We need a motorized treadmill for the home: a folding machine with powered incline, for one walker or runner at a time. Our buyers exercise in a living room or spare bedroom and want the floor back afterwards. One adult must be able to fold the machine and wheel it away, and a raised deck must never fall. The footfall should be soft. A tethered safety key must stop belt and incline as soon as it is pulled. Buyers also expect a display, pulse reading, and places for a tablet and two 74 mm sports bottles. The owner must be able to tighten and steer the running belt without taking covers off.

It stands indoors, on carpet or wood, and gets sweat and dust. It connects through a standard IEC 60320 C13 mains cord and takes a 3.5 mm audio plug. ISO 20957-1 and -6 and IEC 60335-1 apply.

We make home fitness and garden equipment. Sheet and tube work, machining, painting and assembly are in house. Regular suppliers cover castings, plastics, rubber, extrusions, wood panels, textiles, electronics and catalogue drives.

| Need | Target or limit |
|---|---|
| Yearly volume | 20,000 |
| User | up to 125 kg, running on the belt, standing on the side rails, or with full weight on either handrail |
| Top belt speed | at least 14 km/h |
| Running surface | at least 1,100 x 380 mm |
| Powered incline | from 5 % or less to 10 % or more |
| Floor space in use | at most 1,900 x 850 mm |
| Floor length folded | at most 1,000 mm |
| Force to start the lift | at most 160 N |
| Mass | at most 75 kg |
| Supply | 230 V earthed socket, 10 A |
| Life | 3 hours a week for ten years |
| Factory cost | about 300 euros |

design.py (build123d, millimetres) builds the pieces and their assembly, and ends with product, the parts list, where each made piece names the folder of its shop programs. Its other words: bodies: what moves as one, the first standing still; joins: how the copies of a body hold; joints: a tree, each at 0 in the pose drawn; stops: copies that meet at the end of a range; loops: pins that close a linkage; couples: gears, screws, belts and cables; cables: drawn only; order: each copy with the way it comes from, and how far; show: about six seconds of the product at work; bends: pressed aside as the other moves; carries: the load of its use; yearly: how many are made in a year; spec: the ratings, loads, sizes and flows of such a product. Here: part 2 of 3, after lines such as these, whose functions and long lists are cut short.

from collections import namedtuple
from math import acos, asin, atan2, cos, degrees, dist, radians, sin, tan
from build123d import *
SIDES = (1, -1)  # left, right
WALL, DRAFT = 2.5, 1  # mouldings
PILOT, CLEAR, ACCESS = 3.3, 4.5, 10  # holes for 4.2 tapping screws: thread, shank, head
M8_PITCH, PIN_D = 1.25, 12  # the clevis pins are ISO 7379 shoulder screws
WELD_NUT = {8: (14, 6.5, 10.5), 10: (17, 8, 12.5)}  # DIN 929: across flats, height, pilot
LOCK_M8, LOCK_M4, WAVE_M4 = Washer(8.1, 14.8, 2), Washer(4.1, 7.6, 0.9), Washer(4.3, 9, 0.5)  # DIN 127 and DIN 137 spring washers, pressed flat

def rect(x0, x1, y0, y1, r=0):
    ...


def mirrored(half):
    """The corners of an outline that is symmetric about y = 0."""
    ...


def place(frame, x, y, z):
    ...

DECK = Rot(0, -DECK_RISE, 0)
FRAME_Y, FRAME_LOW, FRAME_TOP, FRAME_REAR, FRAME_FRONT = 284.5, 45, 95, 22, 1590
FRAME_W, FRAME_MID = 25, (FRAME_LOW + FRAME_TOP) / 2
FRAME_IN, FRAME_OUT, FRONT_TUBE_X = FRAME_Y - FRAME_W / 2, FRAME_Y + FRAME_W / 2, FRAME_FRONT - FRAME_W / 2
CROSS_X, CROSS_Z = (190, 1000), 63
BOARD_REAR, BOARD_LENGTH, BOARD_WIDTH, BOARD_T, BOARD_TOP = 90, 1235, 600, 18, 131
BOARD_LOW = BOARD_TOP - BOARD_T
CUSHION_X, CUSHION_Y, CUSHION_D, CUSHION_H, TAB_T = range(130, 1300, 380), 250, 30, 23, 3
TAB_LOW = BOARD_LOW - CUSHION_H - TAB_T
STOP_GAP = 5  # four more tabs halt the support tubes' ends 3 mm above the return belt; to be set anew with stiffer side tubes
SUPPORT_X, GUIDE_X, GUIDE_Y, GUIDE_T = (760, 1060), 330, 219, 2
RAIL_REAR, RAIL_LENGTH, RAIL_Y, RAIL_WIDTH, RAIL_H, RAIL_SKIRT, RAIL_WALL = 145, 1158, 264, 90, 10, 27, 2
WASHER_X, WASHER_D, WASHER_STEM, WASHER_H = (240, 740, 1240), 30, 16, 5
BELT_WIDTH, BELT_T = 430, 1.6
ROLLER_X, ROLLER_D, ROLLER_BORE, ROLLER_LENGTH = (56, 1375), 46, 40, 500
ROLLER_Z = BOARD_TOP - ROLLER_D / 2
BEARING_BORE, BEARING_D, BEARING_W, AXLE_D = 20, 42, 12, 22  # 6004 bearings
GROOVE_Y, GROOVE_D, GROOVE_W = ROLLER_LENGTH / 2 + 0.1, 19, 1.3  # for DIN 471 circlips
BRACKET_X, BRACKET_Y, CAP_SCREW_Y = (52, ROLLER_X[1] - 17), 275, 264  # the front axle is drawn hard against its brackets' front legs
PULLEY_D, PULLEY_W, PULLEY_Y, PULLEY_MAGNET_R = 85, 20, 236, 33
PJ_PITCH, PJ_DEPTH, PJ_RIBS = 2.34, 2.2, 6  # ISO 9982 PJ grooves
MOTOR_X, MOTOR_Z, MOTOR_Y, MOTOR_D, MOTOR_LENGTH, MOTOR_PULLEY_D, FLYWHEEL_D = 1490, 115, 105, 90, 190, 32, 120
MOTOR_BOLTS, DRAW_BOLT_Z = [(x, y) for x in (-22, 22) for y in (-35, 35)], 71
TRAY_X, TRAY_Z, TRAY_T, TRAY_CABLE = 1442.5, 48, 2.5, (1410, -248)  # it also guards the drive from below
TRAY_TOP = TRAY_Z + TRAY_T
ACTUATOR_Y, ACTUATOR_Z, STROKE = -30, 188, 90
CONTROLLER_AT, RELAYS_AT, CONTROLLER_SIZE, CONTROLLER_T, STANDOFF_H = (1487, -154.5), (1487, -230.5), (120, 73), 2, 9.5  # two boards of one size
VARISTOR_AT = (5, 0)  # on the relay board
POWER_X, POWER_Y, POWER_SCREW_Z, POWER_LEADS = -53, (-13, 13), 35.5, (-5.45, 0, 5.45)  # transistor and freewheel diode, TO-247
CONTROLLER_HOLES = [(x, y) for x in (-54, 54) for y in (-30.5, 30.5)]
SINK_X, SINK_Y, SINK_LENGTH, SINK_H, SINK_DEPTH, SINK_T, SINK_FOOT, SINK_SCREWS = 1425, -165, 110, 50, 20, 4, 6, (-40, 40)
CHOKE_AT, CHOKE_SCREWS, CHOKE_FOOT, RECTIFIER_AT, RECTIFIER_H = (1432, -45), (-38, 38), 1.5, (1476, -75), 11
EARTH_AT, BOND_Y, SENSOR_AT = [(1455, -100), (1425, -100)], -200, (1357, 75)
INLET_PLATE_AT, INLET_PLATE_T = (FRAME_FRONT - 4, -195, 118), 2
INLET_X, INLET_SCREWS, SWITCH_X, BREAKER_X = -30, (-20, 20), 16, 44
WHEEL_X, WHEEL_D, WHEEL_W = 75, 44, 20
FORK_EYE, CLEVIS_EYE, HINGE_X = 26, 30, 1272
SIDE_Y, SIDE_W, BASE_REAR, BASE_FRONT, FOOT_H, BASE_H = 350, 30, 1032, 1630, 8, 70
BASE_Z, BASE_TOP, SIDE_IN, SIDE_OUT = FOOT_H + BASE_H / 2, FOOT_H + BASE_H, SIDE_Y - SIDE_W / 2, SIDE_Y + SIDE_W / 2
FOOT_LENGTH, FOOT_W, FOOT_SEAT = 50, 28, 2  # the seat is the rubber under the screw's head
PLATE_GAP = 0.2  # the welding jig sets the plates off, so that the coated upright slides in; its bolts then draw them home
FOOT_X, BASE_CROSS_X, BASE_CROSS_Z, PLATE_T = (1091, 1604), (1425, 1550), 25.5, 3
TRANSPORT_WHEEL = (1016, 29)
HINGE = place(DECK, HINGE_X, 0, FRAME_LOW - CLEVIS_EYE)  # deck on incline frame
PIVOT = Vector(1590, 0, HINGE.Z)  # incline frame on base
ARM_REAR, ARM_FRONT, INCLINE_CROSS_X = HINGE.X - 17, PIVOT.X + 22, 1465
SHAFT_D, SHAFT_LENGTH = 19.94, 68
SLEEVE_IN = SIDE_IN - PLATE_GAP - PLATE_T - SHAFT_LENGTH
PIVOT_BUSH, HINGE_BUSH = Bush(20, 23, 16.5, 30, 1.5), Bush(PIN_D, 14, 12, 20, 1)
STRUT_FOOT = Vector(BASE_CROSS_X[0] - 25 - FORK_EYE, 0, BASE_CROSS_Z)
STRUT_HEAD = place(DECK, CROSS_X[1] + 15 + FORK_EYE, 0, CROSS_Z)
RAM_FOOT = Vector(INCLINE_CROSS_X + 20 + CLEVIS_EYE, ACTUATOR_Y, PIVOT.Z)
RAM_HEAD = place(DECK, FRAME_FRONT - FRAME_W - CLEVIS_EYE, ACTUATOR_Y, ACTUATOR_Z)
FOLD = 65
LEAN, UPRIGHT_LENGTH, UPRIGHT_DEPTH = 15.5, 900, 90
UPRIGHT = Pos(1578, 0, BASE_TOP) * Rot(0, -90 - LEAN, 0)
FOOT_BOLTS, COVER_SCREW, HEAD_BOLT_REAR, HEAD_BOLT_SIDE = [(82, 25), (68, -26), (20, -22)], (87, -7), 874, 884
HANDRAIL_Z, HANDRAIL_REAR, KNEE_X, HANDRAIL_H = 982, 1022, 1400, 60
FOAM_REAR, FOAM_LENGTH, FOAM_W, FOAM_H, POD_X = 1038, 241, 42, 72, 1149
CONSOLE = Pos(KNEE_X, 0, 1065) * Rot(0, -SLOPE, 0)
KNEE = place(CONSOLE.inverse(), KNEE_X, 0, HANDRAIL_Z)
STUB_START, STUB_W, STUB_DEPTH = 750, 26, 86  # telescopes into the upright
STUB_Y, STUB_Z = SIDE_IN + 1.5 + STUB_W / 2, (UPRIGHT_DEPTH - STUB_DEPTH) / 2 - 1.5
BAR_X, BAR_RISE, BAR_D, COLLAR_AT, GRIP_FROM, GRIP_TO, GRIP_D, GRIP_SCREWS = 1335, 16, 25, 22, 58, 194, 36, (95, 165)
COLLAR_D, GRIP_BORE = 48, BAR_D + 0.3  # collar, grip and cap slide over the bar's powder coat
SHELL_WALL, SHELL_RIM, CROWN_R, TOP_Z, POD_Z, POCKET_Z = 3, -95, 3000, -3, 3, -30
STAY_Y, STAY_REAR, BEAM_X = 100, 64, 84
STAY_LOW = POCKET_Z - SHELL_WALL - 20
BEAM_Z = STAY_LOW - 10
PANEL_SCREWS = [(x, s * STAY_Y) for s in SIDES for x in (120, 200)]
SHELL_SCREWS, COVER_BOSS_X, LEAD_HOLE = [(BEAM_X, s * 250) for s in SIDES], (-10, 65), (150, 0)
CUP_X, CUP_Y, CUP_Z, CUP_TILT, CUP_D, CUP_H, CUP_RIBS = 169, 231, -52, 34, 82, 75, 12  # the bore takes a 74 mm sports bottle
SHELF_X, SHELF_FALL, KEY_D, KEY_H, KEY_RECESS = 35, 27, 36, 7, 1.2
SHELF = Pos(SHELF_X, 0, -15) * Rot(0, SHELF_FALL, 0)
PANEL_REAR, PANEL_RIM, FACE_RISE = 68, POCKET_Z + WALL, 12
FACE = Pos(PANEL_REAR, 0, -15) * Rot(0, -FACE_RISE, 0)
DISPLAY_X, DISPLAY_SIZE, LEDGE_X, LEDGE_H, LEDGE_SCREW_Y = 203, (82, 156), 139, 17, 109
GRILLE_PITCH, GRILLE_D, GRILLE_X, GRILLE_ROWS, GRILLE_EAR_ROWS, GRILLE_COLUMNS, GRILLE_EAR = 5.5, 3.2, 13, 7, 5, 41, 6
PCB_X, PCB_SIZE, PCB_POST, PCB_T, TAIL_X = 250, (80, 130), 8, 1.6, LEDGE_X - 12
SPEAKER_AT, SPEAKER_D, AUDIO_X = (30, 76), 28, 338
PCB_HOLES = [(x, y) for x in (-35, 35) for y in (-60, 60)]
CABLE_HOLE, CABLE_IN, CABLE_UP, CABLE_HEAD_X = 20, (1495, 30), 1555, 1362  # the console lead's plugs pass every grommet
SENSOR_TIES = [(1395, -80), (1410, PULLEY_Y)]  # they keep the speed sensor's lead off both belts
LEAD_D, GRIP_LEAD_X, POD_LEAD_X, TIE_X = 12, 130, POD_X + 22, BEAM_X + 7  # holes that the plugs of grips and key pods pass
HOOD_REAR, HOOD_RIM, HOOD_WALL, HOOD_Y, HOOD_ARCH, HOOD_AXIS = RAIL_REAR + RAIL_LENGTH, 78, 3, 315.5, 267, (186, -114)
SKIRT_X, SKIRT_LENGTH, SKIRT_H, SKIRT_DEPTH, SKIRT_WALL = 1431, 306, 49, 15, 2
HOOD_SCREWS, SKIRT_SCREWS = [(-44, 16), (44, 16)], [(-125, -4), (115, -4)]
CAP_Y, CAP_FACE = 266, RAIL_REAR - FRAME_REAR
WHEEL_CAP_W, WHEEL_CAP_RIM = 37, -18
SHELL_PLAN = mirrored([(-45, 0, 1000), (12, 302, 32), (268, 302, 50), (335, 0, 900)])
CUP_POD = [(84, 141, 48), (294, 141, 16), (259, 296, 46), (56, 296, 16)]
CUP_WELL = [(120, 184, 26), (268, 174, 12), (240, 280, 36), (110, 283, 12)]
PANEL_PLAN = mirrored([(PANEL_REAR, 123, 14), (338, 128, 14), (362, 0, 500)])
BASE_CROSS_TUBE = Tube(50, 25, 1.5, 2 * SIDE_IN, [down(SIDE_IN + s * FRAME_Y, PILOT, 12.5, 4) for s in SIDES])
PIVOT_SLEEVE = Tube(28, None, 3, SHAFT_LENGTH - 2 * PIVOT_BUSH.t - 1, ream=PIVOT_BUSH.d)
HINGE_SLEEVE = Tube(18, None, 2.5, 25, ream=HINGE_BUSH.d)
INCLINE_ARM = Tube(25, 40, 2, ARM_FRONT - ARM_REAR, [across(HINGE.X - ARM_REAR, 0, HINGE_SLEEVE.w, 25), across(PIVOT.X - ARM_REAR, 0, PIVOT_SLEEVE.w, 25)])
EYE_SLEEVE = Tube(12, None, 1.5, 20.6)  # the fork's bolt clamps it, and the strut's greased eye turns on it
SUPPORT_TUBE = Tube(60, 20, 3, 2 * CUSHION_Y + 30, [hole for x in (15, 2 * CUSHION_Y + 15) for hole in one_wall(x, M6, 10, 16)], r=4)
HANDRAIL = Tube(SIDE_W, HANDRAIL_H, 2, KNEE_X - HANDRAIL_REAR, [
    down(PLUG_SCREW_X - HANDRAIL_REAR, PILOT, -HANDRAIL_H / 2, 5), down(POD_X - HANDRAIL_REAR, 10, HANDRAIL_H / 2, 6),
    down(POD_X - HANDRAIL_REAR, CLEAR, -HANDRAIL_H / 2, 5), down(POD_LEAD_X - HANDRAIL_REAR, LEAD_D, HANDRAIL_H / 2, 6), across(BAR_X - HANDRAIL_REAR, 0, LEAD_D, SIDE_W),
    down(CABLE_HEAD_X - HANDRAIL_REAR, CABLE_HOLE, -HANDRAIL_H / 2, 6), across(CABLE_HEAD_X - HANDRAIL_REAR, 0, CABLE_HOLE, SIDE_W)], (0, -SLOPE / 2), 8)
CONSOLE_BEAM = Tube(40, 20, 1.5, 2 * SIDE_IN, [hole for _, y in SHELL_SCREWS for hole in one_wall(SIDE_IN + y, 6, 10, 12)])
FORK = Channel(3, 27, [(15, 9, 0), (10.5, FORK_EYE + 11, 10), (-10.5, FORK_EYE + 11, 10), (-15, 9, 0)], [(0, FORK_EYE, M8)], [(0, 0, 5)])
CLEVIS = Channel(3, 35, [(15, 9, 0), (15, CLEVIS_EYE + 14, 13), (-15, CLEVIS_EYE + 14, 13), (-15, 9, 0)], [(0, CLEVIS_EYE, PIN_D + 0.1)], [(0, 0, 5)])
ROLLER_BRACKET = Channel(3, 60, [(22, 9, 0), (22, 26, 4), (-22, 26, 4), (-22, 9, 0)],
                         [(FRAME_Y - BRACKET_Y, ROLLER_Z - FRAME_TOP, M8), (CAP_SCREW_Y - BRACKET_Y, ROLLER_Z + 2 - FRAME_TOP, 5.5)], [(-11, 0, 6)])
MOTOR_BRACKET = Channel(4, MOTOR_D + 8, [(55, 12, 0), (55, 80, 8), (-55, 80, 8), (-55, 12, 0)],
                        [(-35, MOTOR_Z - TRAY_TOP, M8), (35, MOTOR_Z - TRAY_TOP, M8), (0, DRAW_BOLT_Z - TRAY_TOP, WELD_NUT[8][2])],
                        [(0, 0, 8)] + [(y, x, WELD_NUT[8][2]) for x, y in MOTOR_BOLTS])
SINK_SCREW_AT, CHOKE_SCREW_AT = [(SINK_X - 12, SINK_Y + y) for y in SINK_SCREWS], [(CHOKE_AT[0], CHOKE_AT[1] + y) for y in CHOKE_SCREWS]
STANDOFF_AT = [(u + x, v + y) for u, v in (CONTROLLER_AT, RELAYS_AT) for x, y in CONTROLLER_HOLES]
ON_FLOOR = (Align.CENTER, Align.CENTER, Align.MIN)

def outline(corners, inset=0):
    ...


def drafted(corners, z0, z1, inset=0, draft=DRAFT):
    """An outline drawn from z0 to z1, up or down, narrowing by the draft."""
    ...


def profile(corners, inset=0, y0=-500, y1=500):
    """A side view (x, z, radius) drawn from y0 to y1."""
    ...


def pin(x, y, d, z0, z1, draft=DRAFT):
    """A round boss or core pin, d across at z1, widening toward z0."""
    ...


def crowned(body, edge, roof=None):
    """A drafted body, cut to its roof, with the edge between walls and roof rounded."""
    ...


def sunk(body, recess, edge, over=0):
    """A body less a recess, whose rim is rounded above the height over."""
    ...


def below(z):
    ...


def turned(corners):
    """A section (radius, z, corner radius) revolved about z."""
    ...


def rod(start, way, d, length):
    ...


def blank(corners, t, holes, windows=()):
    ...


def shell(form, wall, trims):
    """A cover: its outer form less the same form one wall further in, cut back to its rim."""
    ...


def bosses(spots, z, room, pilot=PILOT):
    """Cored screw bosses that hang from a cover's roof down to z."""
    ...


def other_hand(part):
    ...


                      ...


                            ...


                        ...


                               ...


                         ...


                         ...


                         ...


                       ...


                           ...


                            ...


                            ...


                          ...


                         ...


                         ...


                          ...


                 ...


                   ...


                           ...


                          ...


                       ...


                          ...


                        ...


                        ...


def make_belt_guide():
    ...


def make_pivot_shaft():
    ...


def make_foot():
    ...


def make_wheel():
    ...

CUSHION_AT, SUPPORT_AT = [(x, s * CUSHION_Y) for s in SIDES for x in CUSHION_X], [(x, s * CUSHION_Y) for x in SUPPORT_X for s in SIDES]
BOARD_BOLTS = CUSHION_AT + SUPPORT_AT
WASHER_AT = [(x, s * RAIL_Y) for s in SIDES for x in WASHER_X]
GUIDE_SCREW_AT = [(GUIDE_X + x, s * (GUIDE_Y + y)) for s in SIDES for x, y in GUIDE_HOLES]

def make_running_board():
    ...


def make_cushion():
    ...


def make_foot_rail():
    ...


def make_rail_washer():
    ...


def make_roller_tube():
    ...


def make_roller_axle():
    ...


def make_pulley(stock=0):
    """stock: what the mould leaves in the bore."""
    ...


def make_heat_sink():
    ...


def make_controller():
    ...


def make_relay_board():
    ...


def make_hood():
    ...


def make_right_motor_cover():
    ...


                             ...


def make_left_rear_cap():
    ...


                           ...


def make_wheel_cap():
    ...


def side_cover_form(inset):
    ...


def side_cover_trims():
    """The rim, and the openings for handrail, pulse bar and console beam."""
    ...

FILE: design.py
def make_left_side_cover():
    with BuildPart() as part:
        add(shell(side_cover_form, WALL, side_cover_trims()))
        add(bosses([(x, 0) for x in COVER_BOSS_X], KNEE.Z + HANDRAIL_H / 2, side_cover_form(1)))
    return part.part


def make_right_side_cover(): return other_hand(make_left_side_cover())

# Console
CUP_SEAT = Pos(CUP_X, 0, CUP_Z) * Rot(0, CUP_TILT, 0)


def crown(z):
    return rod((-100, 0, z - CROWN_R), (1, 0, 0), 2 * CROWN_R, 500).rotate(Axis((0, 0, z - CROWN_R), (1, 0, 0)), 180)


def console_form(inset):
    pod = crowned(drafted(CUP_POD, -28, 10, inset, 10), 6 - inset, crown(POD_Z - inset))
    with BuildPart() as well:
        add(drafted(CUP_WELL, 10, -84 - inset, -inset, 3))
        split(bisect_by=Plane(CUP_SEAT).offset(-inset))
    with BuildPart() as pocket:  # for the panel; the key's shelf slopes down into it
        add(drafted(rect(0, 400, -133, 133, 14), 10, POCKET_Z - inset, -inset, 3))
        split(bisect_by=Plane(SHELF).offset(-inset))
    with BuildPart() as part:
        add(crowned(drafted(SHELL_PLAN, SHELL_RIM, 10, inset), 24 - inset, crown(TOP_Z - inset)))
        add([pod, other_hand(pod)])
        add(pocket.part, mode=Mode.SUBTRACT)
    return sunk(part.part, [well.part, other_hand(well.part)], 4.5 - inset, -25)


def console_trims():
    """The rim, which rises toward the runner, and the openings for the beam."""
    return [profile([(-100, -130, 0), (110, -130, 0), (110, SHELL_RIM - 2, 0), (-5, -66, 60), (-100, -66, 0)]),
            *[drafted(rect(BEAM_X - 23, BEAM_X + 23, s * 285, s * 400), -100, STAY_LOW + 1) for s in SIDES]]

def make_console_shell():
    seat, tilt = CUP_D / 2 + 0.9, radians(CUP_TILT)
    with BuildPart() as fence:  # it places the key's sensor
        add(drafted(rect(SHELF_X - 12, SHELF_X + 9.2, -18.5, 18.5), 0, -35, draft=0.5))
        add(drafted(rect(SHELF_X - 20, SHELF_X + 7, -16.3, 16.3), -35, 0, draft=0.5), mode=Mode.SUBTRACT)
        add(SHELF * drafted(rect(-30, 30, -30, 30), -2, -7), mode=Mode.INTERSECT)
    with BuildPart() as part:
        add(shell(console_form, SHELL_WALL, console_trims()))
        add([bosses(SHELL_SCREWS, STAY_LOW, crown(POD_Z - 1.5), 4.4), fence.part])
        add(SHELF * pin(0, 0, KEY_D + 0.6, 1, -KEY_RECESS, 40), mode=Mode.SUBTRACT)  # its ramp centres the key
        with BuildSketch(Plane.XY.offset(SHELL_RIM)):
            with Locations(*[(CUP_X - SHELL_WALL / 2 * sin(tilt), s * CUP_Y) for s in SIDES]):
                Ellipse(seat * cos(tilt) + SHELL_WALL / 2 * sin(tilt), seat)
            with Locations(*PANEL_SCREWS):
                Circle(CLEAR / 2)
            with Locations(LEAD_HOLE):
                Circle(10)
        extrude(amount=POCKET_Z + 3 - SHELL_RIM, mode=Mode.SUBTRACT)
    return part.part


def make_cup():
    r = CUP_D / 2
    with BuildPart() as part:
        add(turned([(0, -CUP_H, 0), (r - 1.5, -CUP_H, 6), (r, 0, 0), (r + 4.5, 0, 0), (r + 4.4, 2, 1), (r - 1.9, 2, 1.5), (r - 3.5, 2 - CUP_H, 4), (0, 2 - CUP_H, 0)]))
        with PolarLocations(r - 0.4, CUP_RIBS):  # ribs that bear in the console's hole
            add(pin(0, 0, 1.2, 0, -18, 2))
    return part.part


def panel_form(inset):
    return crowned(drafted(PANEL_PLAN, PANEL_RIM, 60, inset, 2), 7 - inset, FACE * below(-inset))


def on_face(x):
    return place(FACE, x, 0, -WALL / 2).X


def make_panel():
    grille = [(GRILLE_X + row * GRILLE_PITCH, (k - (GRILLE_COLUMNS - 1) / 2) * GRILLE_PITCH) for row in range(GRILLE_ROWS + GRILLE_EAR_ROWS)
              for k in range(GRILLE_COLUMNS) if row < GRILLE_ROWS or not GRILLE_EAR <= k < GRILLE_COLUMNS - GRILLE_EAR]
    blind = [(x, y) for x, y in grille if any(dist((on_face(x), y), p) < 7 for p in PANEL_SCREWS)]  # over the bosses
    with BuildPart() as part:
        add(shell(panel_form, WALL, []))
        with BuildSketch(Plane.XY.offset(PANEL_RIM)):
            add(outline(rect(on_face(DISPLAY_X - DISPLAY_SIZE[0] / 2), on_face(DISPLAY_X + DISPLAY_SIZE[0] / 2), -DISPLAY_SIZE[1] / 2, DISPLAY_SIZE[1] / 2, 1)))
            with Locations(*[(on_face(x), y) for x, y in grille if (x, y) not in blind]):
                Circle(GRILLE_D / 2)
            with Locations(*[(on_face(LEDGE_X), s * LEDGE_SCREW_Y) for s in SIDES]):
                Circle(2.1)
            with Locations((on_face(TAIL_X), 0)):  # passes the keypad's tail with its plug
                Rectangle(4, 24)
        extrude(amount=100, mode=Mode.SUBTRACT)
        with BuildSketch(Plane(FACE)), Locations(*blind):
            Circle(GRILLE_D / 2)
        extrude(amount=-0.7, mode=Mode.SUBTRACT)
        add(bosses(PANEL_SCREWS, PANEL_RIM, FACE * below(-1)))
    return part.part


def gate_relief():
    """Room for the vestige of the panel's gate, under its front rim"""
    front = outline(PANEL_PLAN).bounding_box().max.X
    return drafted(rect(front - WALL - 0.4, front + 5, -6, 6, 1), 0, -0.8, draft=5)

def make_panel_back():
    with BuildPart() as part:
        add(drafted(PANEL_PLAN, 0, -WALL))
        add(gate_relief(), mode=Mode.SUBTRACT)
        add(drafted(PANEL_PLAN, 0, 2.5, WALL + 0.4, 2))
        add(drafted(PANEL_PLAN, 2.5, 0, WALL + 2.2), mode=Mode.SUBTRACT)
        for x, y in PCB_HOLES:
            add(pin(PCB_X + x, y, 6, 0, PCB_POST))
            add(pin(PCB_X + x, y, 2.2, PCB_POST, -0.7, 0.5), mode=Mode.SUBTRACT)
        with Locations(*PANEL_SCREWS):
            Hole(CLEAR / 2)
        with Locations(LEAD_HOLE):
            Hole(10)
        with Locations((AUDIO_X, 0)):
            Hole(3.1)
    return part.part


def make_ledge():
    """A shelf for a tablet, with a lip that rises into two ears."""
    with BuildPart() as part:
        add(drafted(mirrored([(-5, 116, 3), (24, 116, 8), (24, 86, 6), (7, 76, 6)]), LEDGE_H - WALL, LEDGE_H))
        add(drafted(rect(-4.9, -2.4, -113, 113), LEDGE_H - WALL, 0))
        for s in SIDES:
            add(pin(0, s * LEDGE_SCREW_Y, 7, LEDGE_H - WALL, 0))
            add(pin(0, s * LEDGE_SCREW_Y, 2.6, 0, LEDGE_H - WALL, 0.5), mode=Mode.SUBTRACT)
    return part.part


def make_safety_key():
    r = KEY_D / 2
    with BuildPart() as part:
        add(turned([(0, 3, 0), (7.55, 3, 0), (7.55, 0, 0), (9.2, 0, 0), (9.3, 3.5, 0), (r - 2.2, 3.5, 0), (r - 2, 0, 0), (r, 0, 0), (r - 0.3, 6, 2), (0, 6, 0)]))
        add(rod((3.5 - r + 1, 0, 0), (0, 0, 1), 2.4, KEY_H), mode=Mode.SUBTRACT)  # the cord is knotted under it
    return part.part


# Bought parts
def screw(d, length, head, high, drive="hex", point=0):
    """Button, pan or cap head on z = 0."""
    with BuildPart() as part:
        add(turned([(0, -length, 0), (d / 2 - (0.4 * d if point else 0.1 * d), -length, 0), (d / 2, -length + (point or 0.1 * d), 0), (d / 2, 0, 0), (head / 2, 0, 0),
                    (head / 2, high, high * (0.1 if high >= d else 0.75)), (0, high, 0)]))
        with BuildSketch(Plane.XY.offset(high)):
            if drive == "hex":
                RegularPolygon(0.32 * d, 6, major_radius=False)
            else:
                Rectangle(d, d / 4), Rectangle(d / 4, d)
        extrude(amount=-high / 2, mode=Mode.SUBTRACT)
    return part.part


def button(d, length): return screw(d, length, 1.75 * d, 0.55 * d)  # ISO 7380
def pan(d, length): return screw(d, length, 1.9 * d, 0.78 * d, "cross")  # ISO 7045
def tapping(d, length): return screw(d, length, 1.9 * d, 0.83 * d, "cross", 0.8 * d)
def countersunk(d, length, head): return turned([(0, -length, 0), (d / 2, -length, 0), (d / 2, (d - head) / 2, 0), (head / 2, 0, 0), (0, 0, 0)])
def ring(bore, d, h): return turned(rect(bore / 2, d / 2, 0, h))


def nut(d, flats, high, collar=0):
    with BuildPart() as part:
        with BuildSketch():
            RegularPolygon(flats / 2, 6, major_radius=False)
        extrude(amount=high)
        Cylinder(flats / 2 - 0.5, high + collar, align=ON_FLOOR)
        Hole(d / 2)
    return part.part


def weld_nut(d):
    flats, high, pilot = WELD_NUT[d]
    with BuildPart() as part:
        add([nut(d, flats, high), Pos(0, 0, -1) * ring(d, pilot - 0.1, 1)])
    return part.part


def shoulder_screw():
    with BuildPart() as part:
        add([screw(10, CLEVIS.width + 16, 18, 9), rod((0, 0, 0), (0, 0, -1), PIN_D - 0.03, CLEVIS.width)])
    return part.part


def bush(b):
    """Its flange lies on z = 0. It is 0.08 over its seat; the bore is as pressed in."""
    r, outer = b.bore / 2 + 0.03, b.d / 2 + 0.04
    return turned([(r, b.t, 0), (b.flange / 2, b.t, 0), (b.flange / 2, 0, 0), (outer, 0, 0), (outer, b.t - b.length, 0), (r, b.t - b.length, 0)])


def belt(a, b, d_a, d_b, t, width):
    """An endless band round two wheels whose axes lie along y, at a and b (x, z). The drive belt's ribs are not drawn"""
    span, way = (Vector(b) - Vector(a)).length, degrees(atan2(b[1] - a[1], b[0] - a[0]))
    turn = degrees(acos((d_a - d_b) / 2 / span))
    with BuildPart() as part:
        with BuildSketch(Plane.XZ):
            for grow, mode in ((t, Mode.ADD), (0, Mode.SUBTRACT)):
                on = lambda c, d, angle: Vector(c) + Vector(d / 2 + grow, 0).rotate(Axis.Z, way + angle)
                with BuildLine():
                    first = ThreePointArc(on(a, d_a, turn), on(a, d_a, 180), on(a, d_a, -turn))
                    second = ThreePointArc(on(b, d_b, -turn), on(b, d_b, 0), on(b, d_b, turn))
                    Line(first @ 1, second @ 0), Line(second @ 1, first @ 0)
                make_face(mode=mode)
        extrude(amount=width / 2, both=True)
    return part.part


def motor_can():
    with BuildPart() as part:
        add(turned(rect(7.6, MOTOR_D / 2, -MOTOR_LENGTH / 2, MOTOR_LENGTH / 2, 2)))
        for s in SIDES:
            for x, _, _ in MOTOR_BRACKET.leg_holes[:2]:
                add(rod((s * MOTOR_D / 2, 0, x), (-s, 0, 0), 8, 14), mode=Mode.SUBTRACT)
    return part.part


def motor_rotor():
    """Shaft, flywheel and pulley; the fan's vanes and the pulley's PJ grooves are not drawn"""
    face, end, r = MOTOR_LENGTH / 2 + 0.5, PULLEY_Y + 10 - MOTOR_Y, MOTOR_PULLEY_D / 2
    return turned([(0, -face - 3, 0), (12, -face - 3, 0), (12, -face, 0), (7.5, -face, 0), (7.5, face, 0), (12, face, 0), (12, face + 2, 0), (FLYWHEEL_D / 2, face + 2, 1),
                   (FLYWHEEL_D / 2, face + 22, 1), (r, face + 22, 0), (r, end, 0), (0, end, 0)])


RAM_LENGTH, STRUT_LENGTH = (RAM_HEAD - RAM_FOOT).length, (STRUT_HEAD - STRUT_FOOT).length
STRUT_STROKE = (PIVOT + (STRUT_HEAD - PIVOT).rotate(Axis.Y, FOLD) - STRUT_FOOT).length - STRUT_LENGTH
ROD_LENGTH, POT_AT, TIE_Z = 295, (0, -68, 19), 8
LOCK_PIN, LOCK_END = 40, ROD_LENGTH - 22  # the locking sleeve, along the rod
LOCK_SWING = degrees(asin(9 / (LOCK_END - LOCK_PIN)))


def actuator_body():
    """Eye, gearbox, motor, lead screw and the cap of its geared potentiometer; z points to the other eye."""
    with BuildPart() as part:
        add(profile([(-13, -13, 12), (13, -13, 12), (13, 19, 0), (-13, 19, 0)], 0, -14, 14))
        add(drafted(rect(-27, 27, -86, 24, 12), 19, 43))
        add(rod((0, -57, 43), (0, 0, 1), 52, 78))
        add(rod((0, 0, 43), (0, 0, 1), 16, RAM_LENGTH - 55))
        add(rod(POT_AT, (0, 0, -1), 24, 12))
        add(rod((0, -20, 0), (0, 1, 0), PIN_D + 0.1, 40), mode=Mode.SUBTRACT)
    return part.part


def actuator_ram():
    with BuildPart() as part:
        add(Pos(0, 0, 43) * ring(16.1, 28, RAM_LENGTH - 30))
        add(rod((0, -20, RAM_LENGTH), (0, 1, 0), PIN_D + 0.1, 40), mode=Mode.SUBTRACT)
    return part.part


def strut_end(body):
    with BuildPart() as part:
        add([rod((0, -10, 0), (0, 1, 0), 20, 20), turned(body)])
        add(rod((0, -20, 0), (0, 1, 0), EYE_SLEEVE.w + 0.2, 40), mode=Mode.SUBTRACT)
    return part.part


def strut_rod():
    with BuildPart() as part:
        add(strut_end([(0, 0, 0), (5, 0, 0), (5, ROD_LENGTH, 0), (10, ROD_LENGTH, 0), (10, ROD_LENGTH + 15, 0), (0, ROD_LENGTH + 15, 0)]))
        add(rod((0, 0, LOCK_PIN - 6), (0, 0, 1), 27.4, 12))
        add(rod((0, -20, LOCK_PIN), (0, 1, 0), 6.1, 40), mode=Mode.SUBTRACT)
    return part.part


def strut_sleeve():
    """It rides over the barrel. When that has left it, its spring tips it under the barrel's end, which locks the folded deck until a foot pushes it back."""
    with BuildPart() as part:
        add([Pos(0, 0, 24) * ring(28, 32, LOCK_END - 24), rod((0, -17, LOCK_PIN), (0, 1, 0), 6, 34)])
    return part.part


def strut_barrel():
    """The piston meets the gland when the deck stands folded."""
    gland = STRUT_LENGTH - ROD_LENGTH + STRUT_STROKE
    return strut_end([(0, 0, 0), (5, 0, 0), (5, 22, 0), (13, 22, 3), (13, gland + 20, 2), (5.05, gland + 20, 0), (5.05, gland, 0), (10.05, gland, 0), (10.05, 28, 0), (0, 28, 0)])


def pulse_grip():
    r, length = GRIP_D / 2, GRIP_TO - GRIP_FROM
    with BuildPart() as part:
        add(turned([(GRIP_BORE / 2, 0, 0), (r - 2, 0, 0), (r + 1, 4, 1), (r + 1, 13, 0), (r, 13, 0), (r, length, 0), (GRIP_BORE / 2, length, 0)]))
        for turn in (-40, 140):  # electrodes
            with BuildSketch(Plane.XZ.rotated((0, 0, turn))):
                add(outline(rect(r - 1, r + 0.6, 19, length - 6)))
            revolve(axis=Axis.Z, revolution_arc=80)
        for x in GRIP_SCREWS:
            with Locations(Plane((0, -r, x - GRIP_FROM), z_dir=(0, -1, 0))):
                CounterBoreHole(CLEAR / 2, 4.3, 3.5, 8)
    return part.part


def key_pod():
    stem = HANDRAIL.h - HANDRAIL.wall  # stands on the handrail's bottom wall
    with BuildPart() as part:
        with BuildSketch():
            Ellipse(37.7, 13.7)
        extrude(amount=10)
        add(rod((-40, 0, FOAM_H / 2 - FOAM_W / 2 - HANDRAIL_H / 2), (1, 0, 0), FOAM_W + 2, 80), mode=Mode.INTERSECT)
        for x in (-12, 12):
            add(Pos(x, 0, 0) * crowned(drafted(rect(-9, 9, -7, 7, 6), 2, 9), 1.5))
        add(rod((0, 0, 0), (0, 0, -1), 9.6, stem))
        add(rod((0, 0, -stem), (0, 0, 1), PILOT, 15), mode=Mode.SUBTRACT)
    return part.part


def display():
    x, y = DISPLAY_SIZE
    with BuildPart() as part:
        add(drafted(rect(-x / 2 - 6, x / 2 + 6, -y / 2 - 6, y / 2 + 6), -WALL, -WALL - 6))
        add(drafted(rect(-x / 2 + 0.8, x / 2 - 0.8, -y / 2 + 0.3, y / 2 - 0.3, 1), -WALL, -0.3))
    return part.part


def keypad():
    low, ear = GRILLE_X + GRILLE_ROWS * GRILLE_PITCH - 2, (GRILLE_COLUMNS / 2 - GRILLE_EAR) * GRILLE_PITCH
    high = low + GRILLE_EAR_ROWS * GRILLE_PITCH
    return blank(mirrored([(low, ear, 2), (high, ear, 2), (high, 114, 2), (LEDGE_X - 5.5, 115, 2)]), 0.6, [])


def block(x0, x1, y0, y1, z0, z1, r=1):
    return Pos(0, 0, z0) * blank(rect(x0, x1, y0, y1, r), z1 - z0, [])


def power_device():
    """Its back lies on x = 0 and the board on z = 0; the leads are cranked away from the sink."""
    hole, x = POWER_SCREW_Z - STANDOFF_H - CONTROLLER_T, CONTROLLER_AT[0] + POWER_X - SINK_X
    with BuildPart() as part:
        add(block(0, 5, -7.9, 7.9, hole - 15, hole + 6, 0))
        add(rod((0, 0, hole), (1, 0, 0), 3.6, 5), mode=Mode.SUBTRACT)
        for y in POWER_LEADS:
            add(profile([(u, z, 0) for u, z in [(2.4, hole - 15), (2.4, 6), (x - 0.3, 6), (x - 0.3, -3), (x + 0.3, -3), (x + 0.3, 6.6), (3, 6.6), (3, hole - 15)]], 0, y - 0.65, y + 0.65))
    return part.part


def choke():
    with BuildPart() as part:
        add([blank(rect(-22, 22, -44, 44, 3), CHOKE_FOOT, [(0, y, CLEAR) for y in CHOKE_SCREWS]), block(-14, 14, -33, 33, CHOKE_FOOT, 57), block(-25, 25, -21, 21, 13, 45, 6)])
    return part.part


def rectifier():
    """Its four tabs take insulated push-on terminals."""
    with BuildPart() as part:
        add(blank(rect(-14.3, 14.3, -14.3, 14.3, 2), RECTIFIER_H, [(0, 0, 5)]))
        with Locations((0, 0, RECTIFIER_H)), GridLocations(18, 18, 2, 2):
            Box(6.3, 0.8, 11, align=ON_FLOOR)
    return part.part


def speaker():
    r = SPEAKER_D / 2
    return turned([(0, -1.5, 0), (r - 2, -0.8, 0), (r - 2, 0, 0), (r, 0, 0), (r, -2.5, 0), (7, -4, 0), (7, -6, 0), (0, -6, 0)])


def audio_socket():
    """IEC 60603-11, for a 3.5 mm plug."""
    return turned([(0, 14, 0), (4.5, 14, 0), (4.5, 0, 0), (3, 0, 0), (3, -6.5, 0), (1.8, -6.5, 0), (1.8, 8, 0), (0, 8, 0)])


def lead_coupler():
    """Plug and receptacle, mated; the lead runs along x."""
    with BuildPart() as part:
        add(block(-11, 11, -3.5, 3.5, -7, 7))
        add(rod((-11, 0, 0), (1, 0, 0), 5, 22), mode=Mode.SUBTRACT)
    return part.part


def arm_plug():
    w, h = INCLINE_ARM.w / 2, INCLINE_ARM.h / 2
    with BuildPart() as part:
        add([drafted(rect(-w, w, -h, h, 3), 0, -2), drafted(rect(-w, w, -h, h, 5), 0, 7, INCLINE_ARM.wall + 1)])
        add([drafted(rect(-w, w, -h, h, 3.2), z, z + 1, INCLINE_ARM.wall - 0.04) for z in (1.5, 3.5, 5.5)])  # ribs, bent over as fitted
    return part.part


def circlip():
    """DIN 471, as it sits in its groove."""
    lug = GROOVE_D / 2 + 2
    with BuildPart() as part:
        with BuildSketch():
            with Locations((-0.6, 0)):
                Circle(lug)
            with Locations((lug - 0.5, 3), (lug - 0.5, -3)):
                Circle(2)
                Circle(1, mode=Mode.SUBTRACT)
            Circle(GROOVE_D / 2, mode=Mode.SUBTRACT)
            Rectangle(20, 2.4, align=(Align.MIN, Align.CENTER), mode=Mode.SUBTRACT)
        extrude(amount=1.2)
    return part.part


def cable_tie():
    """On its adhesive pad; the loop lies about x."""
    with BuildPart() as part:
        add([block(-9.5, 9.5, -9.5, 9.5, 0, 3), rod((-2, 0, TIE_Z), (1, 0, 0), 11, 4)])
        add(rod((-2, 0, TIE_Z), (1, 0, 0), 9, 4), mode=Mode.SUBTRACT)
    return part.part


def grommet():
    r, t = CABLE_HOLE / 2, 2.5
    return turned([(r - 1.5, 1.5, 0), (r + 1, 1.5, 0), (r + 1, 0, 0), (r, 0, 0), (r, -t, 0), (r + 1, -t, 0), (r, -t - 1.5, 0), (r - 1.5, -t - 1.5, 0)])


def speed_sensor():
    with BuildPart() as part:
        add([blank(rect(-7, 28, -7, 7, 2), 3, [(0, 0, CLEAR)]), block(8, 28, -6, 6, 3, FRAME_IN - PULLEY_Y - PULLEY_W / 2 - 3)])
    return part.part


def mains_inlet():
    with BuildPart() as part:
        add(blank(rect(-25, 25, -11.5, 11.5, 5), 3, [(x, 0, 3.6) for x in INLET_SCREWS]))
        add(block(-13.8, 13.8, -10.3, 10.3, -38, 0, 2))
        add(block(-12, 12, -8, 8, -14, 3, 3), mode=Mode.SUBTRACT)  # IEC 60320 C14
        for x, y in [(-7, -2), (0, 2), (7, -2)]:
            add(block(x - 1, x + 1, y - 2, y + 2, -14, -2, 0))
    return part.part


def rocker_switch():
    with BuildPart() as part:
        add([block(-10.5, 10.5, -7.5, 7.5, 0, 2), block(-9.5, 9.5, -6.35, 6.35, -11, 0), block(-8.3, 8.3, -5, 5, 2, 5), block(-3.9, 3.9, -2.4, 2.4, -17, -11)])
        add(block(-10.1, 10.1, -3, 3, -4, -INLET_PLATE_T, 0))  # latches
    return part.part


def breaker():
    with BuildPart() as part:
        add([block(-7, 7, -14, 14, -34, -INLET_PLATE_T), rod((0, 0, -INLET_PLATE_T), (0, 0, 1), 10, 11), rod((0, 0, 9), (0, 0, 1), 6, 3)])
    return part.part


def cord_clip():
    """With the spare cord wound round it; its jaws and spring are not drawn"""
    with BuildPart() as part:
        add(drafted(rect(-8, 8, -20, 20, 7), 0, -76, draft=2))
        for z in range(-70, -10, 10):
            add(block(-10, 10, -17, 17, z, z + 4))
        add(rod((0, 0, 0), (0, 0, -1), 2, 12), mode=Mode.SUBTRACT)
    return part.part

def at(x, y, z, out=(0, 0, 1)):
    """A place whose z points out of the work."""
    return Plane((x, y, z), z_dir=out).location


def aimed(a, b):
    return Pos(a) * Rot(0, degrees(atan2(b.X - a.X, b.Z - a.Z)), 0)


UP, DOWN, FORE, AFT, LEFT, RIGHT = (0, 0, 1), (0, 0, -1), (1, 0, 0), (-1, 0, 0), (0, 1, 0), (0, -1, 0)
ALONG_Y, Z_TO_Y, STANDING = Rot(0, 0, 90), Rot(-90, 0, 0), Rot(90, 0, 0)
FORK_PINS = [(DECK * Pos(WHEEL_X, s * FRAME_Y, FRAME_LOW - FORK_EYE) * at(0, 0, 0, (0, s, 0))) for s in SIDES] + [Pos(p) * Z_TO_Y for p in (STRUT_FOOT, STRUT_HEAD)]
CLEVIS_PINS = [at(HINGE.X, s * FRAME_Y, HINGE.Z, (0, -s, 0)) for s in SIDES] + [Pos(p) * Z_TO_Y for p in (RAM_FOOT, RAM_HEAD)]
TRANSPORT_PINS = [at(TRANSPORT_WHEEL[0], s * SIDE_Y, TRANSPORT_WHEEL[1], (0, s, 0)) for s in SIDES]
FEET = [at(x, s * SIDE_Y, FOOT_H, DOWN) for s in SIDES for x in FOOT_X]
BUFFERS = [Pos(BASE_CROSS_X[0], s * FRAME_Y, BASE_CROSS_Z + BASE_CROSS_TUBE.h / 2) for s in SIDES]
UPRIGHT_PINS = [UPRIGHT * at(x, s * SIDE_Y, z, (0, s, 0)) for s in SIDES for x, z in FOOT_BOLTS]
PIVOT_PINS = [at(PIVOT.X, s * SIDE_Y, PIVOT.Z, (0, s, 0)) for s in SIDES]
HEAD_SEATS = [UPRIGHT * at(HEAD_BOLT_REAR, s * STUB_Y, UPRIGHT_DEPTH / 2) for s in SIDES] + [UPRIGHT * at(HEAD_BOLT_SIDE, s * SIDE_IN, 0, (0, -s, 0)) for s in SIDES]
ROLLERS = [DECK * Pos(x, 0, ROLLER_Z) * Z_TO_Y for x in ROLLER_X]
BEARINGS = [roller * at(0, 0, s * (ROLLER_LENGTH / 2 - BEARING_W), (0, 0, s)) for roller in ROLLERS for s in SIDES]
MOTOR = DECK * Pos(MOTOR_X, MOTOR_Y, MOTOR_Z) * Z_TO_Y
SENSOR = DECK * Pos(SENSOR_AT[0], FRAME_IN, SENSOR_AT[1]) * STANDING
ACTUATOR = aimed(RAM_HEAD, RAM_FOOT)
INLET = DECK * Pos(INLET_PLATE_AT) * Location(Plane.YZ)
INLET_FACE = INLET * Pos(0, 0, INLET_PLATE_T)

CONTROLLER, RELAYS = [DECK * Pos(*p, TRAY_TOP + STANDOFF_H + CONTROLLER_T) for p in (CONTROLLER_AT, RELAYS_AT)]
CHOKE, RECTIFIER = [DECK * Pos(*p, TRAY_TOP) for p in (CHOKE_AT, RECTIFIER_AT)]
STRUT, KEY_SEAT = aimed(STRUT_FOOT, STRUT_HEAD), CONSOLE * SHELF * Pos(0, 0, -KEY_RECESS)
SPEAKERS = [CONSOLE * FACE * Pos(SPEAKER_AT[0], s * SPEAKER_AT[1], -WALL) for s in SIDES]
AUDIO, COUPLER = CONSOLE * Pos(AUDIO_X, 0, PANEL_RIM), UPRIGHT * Pos(STUB_START + 50, -SIDE_Y, -25)
POWER = [CONTROLLER * Pos(SINK_X - CONTROLLER_AT[0], y, 0) for y in POWER_Y]
PCB = CONSOLE * Pos(PCB_X, 0, PANEL_RIM + PCB_POST + PCB_T)
BARS = [Pos(BAR_X, s * SIDE_IN, HANDRAIL_Z) * Rot(0, 0, -s * 90) * Rot(0, -BAR_RISE, 0) for s in SIDES]
GRIPS = [bar * Rot(90, 0, 0) * Rot(0, 90, 0) for bar in BARS]
PLATE_FACE, OVER = SIDE_W / 2 + PLATE_GAP + PLATE_T, Rot(180, 0, 0)
CLIP_AT = (1378, 76, 897)
STUDS = [*[DECK * Pos(*p, TRAY_TOP) for p in EARTH_AT], Pos(INCLINE_CROSS_X, BOND_Y, PIVOT.Z + 20), Pos(BASE_CROSS_X[1], BOND_Y, BASE_CROSS_Z + 12.5)]  # mains earth, then the bonds
TIES = [DECK * Pos(FRONT_TUBE_X, -116, FRAME_TOP) * ALONG_Y, *[Pos(INCLINE_CROSS_X, y, PIVOT.Z + 20) for y in (TRAY_CABLE[1], BOND_Y + 25)],
        *[CONSOLE * Pos(TIE_X, s * 200, BEAM_Z - CONSOLE_BEAM.h / 2) * Rot(0, 0, -s * 90) * OVER for s in SIDES], *[DECK * Pos(*p, TRAY_TOP) * ALONG_Y for p in SENSOR_TIES]]
GROMMETS = [at(CABLE_IN[0], -SIDE_IN, CABLE_IN[1], LEFT), at(CABLE_UP, -SIDE_Y, BASE_TOP), DECK * Pos(*TRAY_CABLE, TRAY_TOP), *[at(CABLE_HEAD_X, s * SIDE_IN, HANDRAIL_Z, (0, -s, 0)) for s in SIDES]]
PIVOT_SEATS = [at(PIVOT.X, s * (SLEEVE_IN + (SHAFT_LENGTH + end * PIVOT_SLEEVE.length) / 2), PIVOT.Z, (0, s * end, 0)) for end in SIDES for s in SIDES]
HINGE_SEATS = [at(HINGE.X, s * (FRAME_Y + end * HINGE_SLEEVE.length / 2), HINGE.Z, (0, s * end, 0)) for end in SIDES for s in SIDES]
MOTOR_FEET = [DECK * at(MOTOR_X + x, MOTOR_Y + y, TRAY_Z, DOWN) for x, y in MOTOR_BOLTS]
MOTOR_SEATS = [MOTOR * at(s * MOTOR_BRACKET.width / 2, 0, x, (s, 0, 0)) for s in SIDES for x, _, _ in MOTOR_BRACKET.leg_holes[:2]]
SINK_SEATS, CHOKE_SEATS = [DECK * at(x, y, TRAY_Z, DOWN) for x, y in SINK_SCREW_AT], [CHOKE * Pos(0, y, CHOKE_FOOT) for y in CHOKE_SCREWS]
HOOD_SEATS = [DECK * at(SKIRT_X + x, s * y, FRAME_MID + z, (0, s, 0)) for y, spots in ((FRAME_OUT + SKIRT_DEPTH, SKIRT_SCREWS), (HOOD_Y - 0.08, HOOD_SCREWS)) for s in SIDES for x, z in spots]
CAP_SCREWS = [DECK * at(FRAME_REAR, s * CAP_SCREW_Y, ROLLER_Z + 2, AFT) for s in SIDES]

if __name__ == "__main__":
    def many(part, places):
        return [p * part for p in places]

    def heads(pins, z):
        return [p * Pos(0, 0, z) for p in pins]

    def tails(pins, z):
        return [p * OVER * Pos(0, 0, z) for p in pins]

    foot = make_foot()
    assembly = Compound(children=[
        *many(make_base_tube(), [Pos(BASE_REAR, s * SIDE_Y, BASE_Z) for s in SIDES]),  # Base tube
        *many(make_base_cross_tube(), [Pos(x, -SIDE_IN, BASE_CROSS_Z) * ALONG_Y for x in BASE_CROSS_X]),  # Base cross tube
        *many(make_crush_sleeve(), [p * Rot(0, -90, 0) for p in heads(PIVOT_PINS + UPRIGHT_PINS, -SIDE_W / 2)]),  # Crush sleeve
        *many(make_upright_plate(), [Pos(PIVOT.X, s * y + PLATE_T / 2, PIVOT.Z) * STANDING for s in SIDES for y in (SIDE_OUT + PLATE_GAP + PLATE_T / 2, SIDE_IN - PLATE_GAP - PLATE_T / 2)]),  # Upright plate
        *many(make_fork(), [*[Pos(TRANSPORT_WHEEL[0] + FORK_EYE, s * SIDE_Y, TRANSPORT_WHEEL[1]) * Rot(0, -90, 0) for s in SIDES], Pos(STRUT_FOOT) * Pos(FORK_EYE, 0, 0) * Rot(0, -90, 0),
                            *[DECK * Pos(WHEEL_X, s * FRAME_Y, FRAME_LOW) * OVER for s in SIDES], Pos(STRUT_HEAD) * DECK * Pos(-FORK_EYE, 0, 0) * Rot(0, 90, 0)]),  # Fork
        *many(foot, FEET),  # Foot
        *many(foot, BUFFERS),  # Buffer
        *many(tapping(4.2, 13), heads(FEET + BUFFERS, FOOT_SEAT)),  # Foot screw
        *many(grommet(), GROMMETS),  # Grommet
        *many(cable_tie(), TIES),  # Cable tie
        *many(make_wheel(), TRANSPORT_PINS + FORK_PINS[:2]),  # Wheel
        *many(make_wheel_cap(), [Pos(p.position) for p in TRANSPORT_PINS]),  # Wheel cap
        *many(button(8, 50), heads(TRANSPORT_PINS, WHEEL_CAP_W / 2 - 0.2)),  # Transport bolt
        *many(button(8, 40), heads(FORK_PINS, FORK.width / 2)),  # Fork bolt
        *many(nut(8, 13, 6.8, 2.4), tails(TRANSPORT_PINS, WHEEL_CAP_W / 2 - 0.2) + tails(FORK_PINS, FORK.width / 2)),  # Fork nut
        *many(make_incline_arm(), [Pos(ARM_REAR, s * FRAME_Y, PIVOT.Z) for s in SIDES]),  # Incline arm
        Pos(INCLINE_CROSS_X, -FRAME_IN, PIVOT.Z) * ALONG_Y * make_incline_cross_tube(),  # Incline cross tube
        *many(make_pivot_sleeve(), [p * Rot(0, 90, 0) for p in PIVOT_SEATS[:2]]),  # Pivot sleeve
        *many(make_hinge_sleeve(), [p * Rot(0, 90, 0) for p in HINGE_SEATS[:2]]),  # Hinge sleeve
        *many(bush(PIVOT_BUSH), PIVOT_SEATS),  # Pivot bush
        *many(bush(HINGE_BUSH), HINGE_SEATS),  # Hinge bush
        *many(arm_plug(), [Pos(x, s * FRAME_Y, PIVOT.Z) * Rot(90, way * 90, 0) for x, way in ((ARM_REAR, 1), (ARM_FRONT, -1)) for s in SIDES]),  # Arm plug
        *many(make_pivot_shaft(), heads(PIVOT_PINS, SLEEVE_IN - SIDE_Y)),  # Pivot shaft
        *many(button(10, 120), heads(PIVOT_PINS, PLATE_FACE + 2)),  # Pivot bolt
        *many(make_clevis(), [*[DECK * Pos(HINGE_X, s * FRAME_Y, FRAME_LOW) * OVER for s in SIDES], Pos(RAM_FOOT) * Pos(-CLEVIS_EYE, 0, 0) * Rot(0, 90, 0),
                              Pos(RAM_HEAD) * DECK * Pos(CLEVIS_EYE, 0, 0) * Rot(0, -90, 0)]),  # Clevis
        *many(shoulder_screw(), heads(CLEVIS_PINS, CLEVIS.width / 2)),  # Clevis bolt
        *many(nut(10, 16, 8.4, 3), tails(CLEVIS_PINS, CLEVIS.width / 2) + tails(PIVOT_PINS, SIDE_Y - SLEEVE_IN) + tails(UPRIGHT_PINS, PLATE_FACE)),  # Locknut
        *many(ring(10.5, 20, 2), heads(PIVOT_PINS + UPRIGHT_PINS, PLATE_FACE) + HEAD_SEATS),  # Washer
        *many(make_deck_side_tube(), [DECK * Pos(FRAME_REAR, s * FRAME_Y, FRAME_MID) for s in SIDES]),  # Deck side tube
        *many(make_deck_cross_tube(), [DECK * Pos(x, -FRAME_IN, CROSS_Z) * ALONG_Y for x in CROSS_X]),  # Deck cross tube
        DECK * Pos(FRONT_TUBE_X, -FRAME_IN, FRAME_MID) * ALONG_Y * make_deck_front_tube(),  # Deck front tube
        DECK * Pos(FRONT_TUBE_X, ACTUATOR_Y, FRAME_TOP) * Rot(0, -90, 0) * make_actuator_post(),  # Actuator post
        DECK * Pos(TRAY_X, 0, TRAY_Z) * ALONG_Y * make_motor_tray(),  # Motor tray
        INLET * make_inlet_plate(),  # Inlet plate
        *many(make_cushion_tab(), [DECK * Pos(*p, top) * ALONG_Y * OVER for spots, top in ((CUSHION_AT, TAB_LOW + TAB_T), (SUPPORT_AT, BOARD_LOW - SUPPORT_TUBE.h - STOP_GAP)) for p in spots]),  # Cushion tab
        *many(make_roller_bracket(), [DECK * Pos(x, s * BRACKET_Y, FRAME_TOP) * Rot(0, 0, s * 90) for x in BRACKET_X for s in SIDES]),  # Roller bracket
        STRUT * strut_rod(),  # Strut rod
        STRUT * strut_sleeve(),  # Strut sleeve
        aimed(STRUT_HEAD, STRUT_FOOT) * strut_barrel(),  # Strut barrel
        *many(make_eye_sleeve(), [p * Rot(0, -90, 0) for p in heads(FORK_PINS[2:], -EYE_SLEEVE.length / 2)]),  # Eye sleeve
        ACTUATOR * actuator_body(),  # Actuator
        ACTUATOR * actuator_ram(),  # Actuator ram
        *many(make_cushion(), [DECK * Pos(*p, BOARD_LOW - CUSHION_H) for p in CUSHION_AT]),  # Cushion
        DECK * Pos(BOARD_REAR, 0, BOARD_TOP) * make_running_board(),  # Running board
        *many(make_support_tube(), [DECK * Pos(x, -SUPPORT_TUBE.length / 2, BOARD_LOW - SUPPORT_TUBE.h / 2) * ALONG_Y for x in SUPPORT_X]),  # Support tube
        *many(countersunk(6, 55, 13.4), [DECK * Pos(*p, BOARD_TOP - 0.05) for p in CUSHION_AT]),  # Board screw
        *many(countersunk(6, 30, 13.4), [DECK * Pos(*p, BOARD_TOP - 0.05) for p in SUPPORT_AT]),  # Support screw
        *many(nut(6, 10, 5.2, 1.8), [DECK * at(*p, TAB_LOW if p in CUSHION_AT else BOARD_LOW - SUPPORT_TUBE.wall, DOWN) for p in BOARD_BOLTS]),  # Board nut
        *many(make_belt_guide(), [DECK * Pos(GUIDE_X, s * GUIDE_Y, BOARD_LOW) * Rot(0, 0, 90 + s * 90) * OVER for s in SIDES]),  # Belt guide
        *many(tapping(4.2, 16), [DECK * at(x, y, BOARD_LOW - GUIDE_T, DOWN) for x, y in GUIDE_SCREW_AT]),  # Guide screw
        *many(make_rail_washer(), [DECK * Pos(x, y, BOARD_TOP) for x, y in WASHER_AT]),  # Rail washer
        *many(countersunk(4, 20, 8), [DECK * Pos(x, y, BOARD_TOP + WASHER_H - 0.6) for x, y in WASHER_AT]),  # Washer screw
        *many(make_foot_rail(), [DECK * Pos(RAIL_REAR + RAIL_LENGTH / 2, s * RAIL_Y, BOARD_TOP) * Rot(0, 0, 90 - s * 90) for s in SIDES]),  # Foot rail
        *many(make_roller_tube(), ROLLERS),  # Roller tube
        *many(make_roller_axle(), ROLLERS),  # Roller axle
        *many(ring(BEARING_BORE, 27, BEARING_W), BEARINGS),  # Bearing inner ring
        *many(ring(27.6, BEARING_D, BEARING_W), BEARINGS),  # Bearing outer ring
        *many(circlip(), heads(BEARINGS, BEARING_W + 0.15)),  # Circlip
        ROLLERS[1] * Rot(0, 0, 90) * Pos(0, 0, PULLEY_Y) * make_pulley(),  # Pulley
        ROLLERS[1] * Pos(0, PULLEY_MAGNET_R, PULLEY_Y + PULLEY_W / 2 - 3) * rod((0, 0, 0), UP, 6, 3),  # Pulley magnet
        *many(screw(8, 60, 13, 8), [DECK * at(x + way * ROLLER_BRACKET.width / 2, s * FRAME_Y, ROLLER_Z, (way, 0, 0)) for x, way in zip(BRACKET_X, (-1, 1)) for s in SIDES]),  # Roller bolt
        DECK * belt(*[(x, ROLLER_Z) for x in ROLLER_X], ROLLER_D, ROLLER_D, BELT_T, BELT_WIDTH),  # Running belt
        DECK * Pos(MOTOR_X, MOTOR_Y, TRAY_TOP) * ALONG_Y * make_motor_bracket(),  # Motor bracket
        MOTOR * motor_can(),  # Motor
        MOTOR * motor_rotor(),  # Motor rotor

        *many(ring(*LOCK_M8), MOTOR_SEATS),  # Motor lock washer
        *many(button(8, 16), heads(MOTOR_SEATS, LOCK_M8.t)),  # Motor bolt
        *many(button(8, 20), MOTOR_FEET),  # Bracket bolt
        DECK * at(FRAME_FRONT, MOTOR_Y, DRAW_BOLT_Z, FORE) * button(8, 70),  # Draw bolt
        *many(weld_nut(8), [*tails(MOTOR_FEET, TRAY_T + MOTOR_BRACKET.t), DECK * at(MOTOR_X + MOTOR_D / 2, MOTOR_Y, DRAW_BOLT_Z, AFT)]),  # Bracket nut
        DECK * Pos(0, PULLEY_Y, 0) * belt((ROLLER_X[1], ROLLER_Z), (MOTOR_X, MOTOR_Z), PULLEY_D, MOTOR_PULLEY_D, 2, PJ_RIBS * PJ_PITCH),  # Drive belt

        SENSOR * speed_sensor(),  # Speed sensor
        SENSOR * Pos(0, 0, 3) * pan(4, 8),  # Sensor screw
        *many(ring(3, 4.2, STANDOFF_H + TRAY_T), [DECK * Pos(x, y, TRAY_Z) for x, y in STANDOFF_AT]),  # Standoff
        CONTROLLER * Pos(0, 0, -CONTROLLER_T) * make_controller(),  # Controller
        RELAYS * Pos(0, 0, -CONTROLLER_T) * make_relay_board(),  # Relay board
        RELAYS * Pos(*VARISTOR_AT) * block(-8, 8, -2.5, 2.5, 0, 17),  # Varistor
        POWER[0] * power_device(),  # Motor transistor
        POWER[1] * power_device(),  # Freewheel diode
        *many(pan(3, 10), [board * Pos(p) for board in (CONTROLLER, RELAYS) for p in CONTROLLER_HOLES] + [DECK * at(SINK_X + 5, CONTROLLER_AT[1] + y, TRAY_TOP + POWER_SCREW_Z, FORE) for y in POWER_Y]),  # Controller screw
        DECK * Pos(SINK_X, SINK_Y, TRAY_TOP) * ALONG_Y * make_heat_sink(),  # Heat sink
        *many(ring(*LOCK_M4), SINK_SEATS + CHOKE_SEATS),  # Tray lock washer
        *many(pan(4, 10), heads(SINK_SEATS, LOCK_M4.t)),  # Sink screw
        CHOKE * choke(),  # Choke
        *many(pan(4, 6), heads(CHOKE_SEATS, LOCK_M4.t)),  # Choke screw
        RECTIFIER * rectifier(),  # Rectifier
        RECTIFIER * Pos(0, 0, RECTIFIER_H) * pan(4, 16),  # Rectifier screw
        *many(turned([(0, 0, 0), (2.75, 0, 0), (2.75, 1, 0), (2, 1, 0), (2, 10, 0), (0, 10, 0)]), STUDS),  # Earth stud
        *many(ring(4.3, 8, 0.5), heads(STUDS, 1)),  # Earth washer
        *many(nut(4, 7, 3.2), heads(STUDS, 1.5)),  # Earth nut
        INLET_FACE * Pos(INLET_X, 0, 0) * mains_inlet(),  # Mains inlet
        *many(tapping(3.5, 9.5), [INLET_FACE * Pos(INLET_X + x, 0, 3) for x in INLET_SCREWS]),  # Inlet screw
        INLET_FACE * Pos(SWITCH_X, 0, 0) * rocker_switch(),  # Power switch
        INLET_FACE * Pos(BREAKER_X, 0, 0) * breaker(),  # Breaker
        INLET_FACE * Pos(BREAKER_X, 0, 0) * nut(10, 16, 5),  # Breaker nut
        DECK * Pos(SKIRT_X, FRAME_OUT, FRAME_MID) * Z_TO_Y * make_left_motor_cover(),  # Left motor cover
        DECK * Pos(SKIRT_X, -FRAME_OUT, FRAME_MID) * STANDING * make_right_motor_cover(),  # Right motor cover
        DECK * Pos(HOOD_REAR, 0, HOOD_RIM) * make_hood(),  # Hood
        *many(ring(*WAVE_M4), HOOD_SEATS[4:]),  # Hood spring washer
        *many(pan(4, 25), HOOD_SEATS[:4] + heads(HOOD_SEATS[4:], WAVE_M4.t)),  # Hood screw
        DECK * Pos(RAIL_REAR, CAP_Y, ROLLER_Z) * Rot(0, -90, 0) * make_left_rear_cap(),  # Left rear cap
        DECK * Pos(RAIL_REAR, -CAP_Y, ROLLER_Z) * Rot(0, -90, 0) * make_right_rear_cap(),  # Right rear cap
        *many(pan(5, 10), heads(CAP_SCREWS, WALL)),  # Cap screw
        *many(nut(5, 8, 4.7), tails(CAP_SCREWS, ROLLER_BRACKET.t)),  # Cap nut
        Pos(0, SIDE_Y, 0) * UPRIGHT * make_left_upright(),  # Left upright
        Pos(0, -SIDE_Y, 0) * UPRIGHT * make_right_upright(),  # Right upright
        *many(button(10, 50), heads(UPRIGHT_PINS, PLATE_FACE + 2)),  # Upright bolt
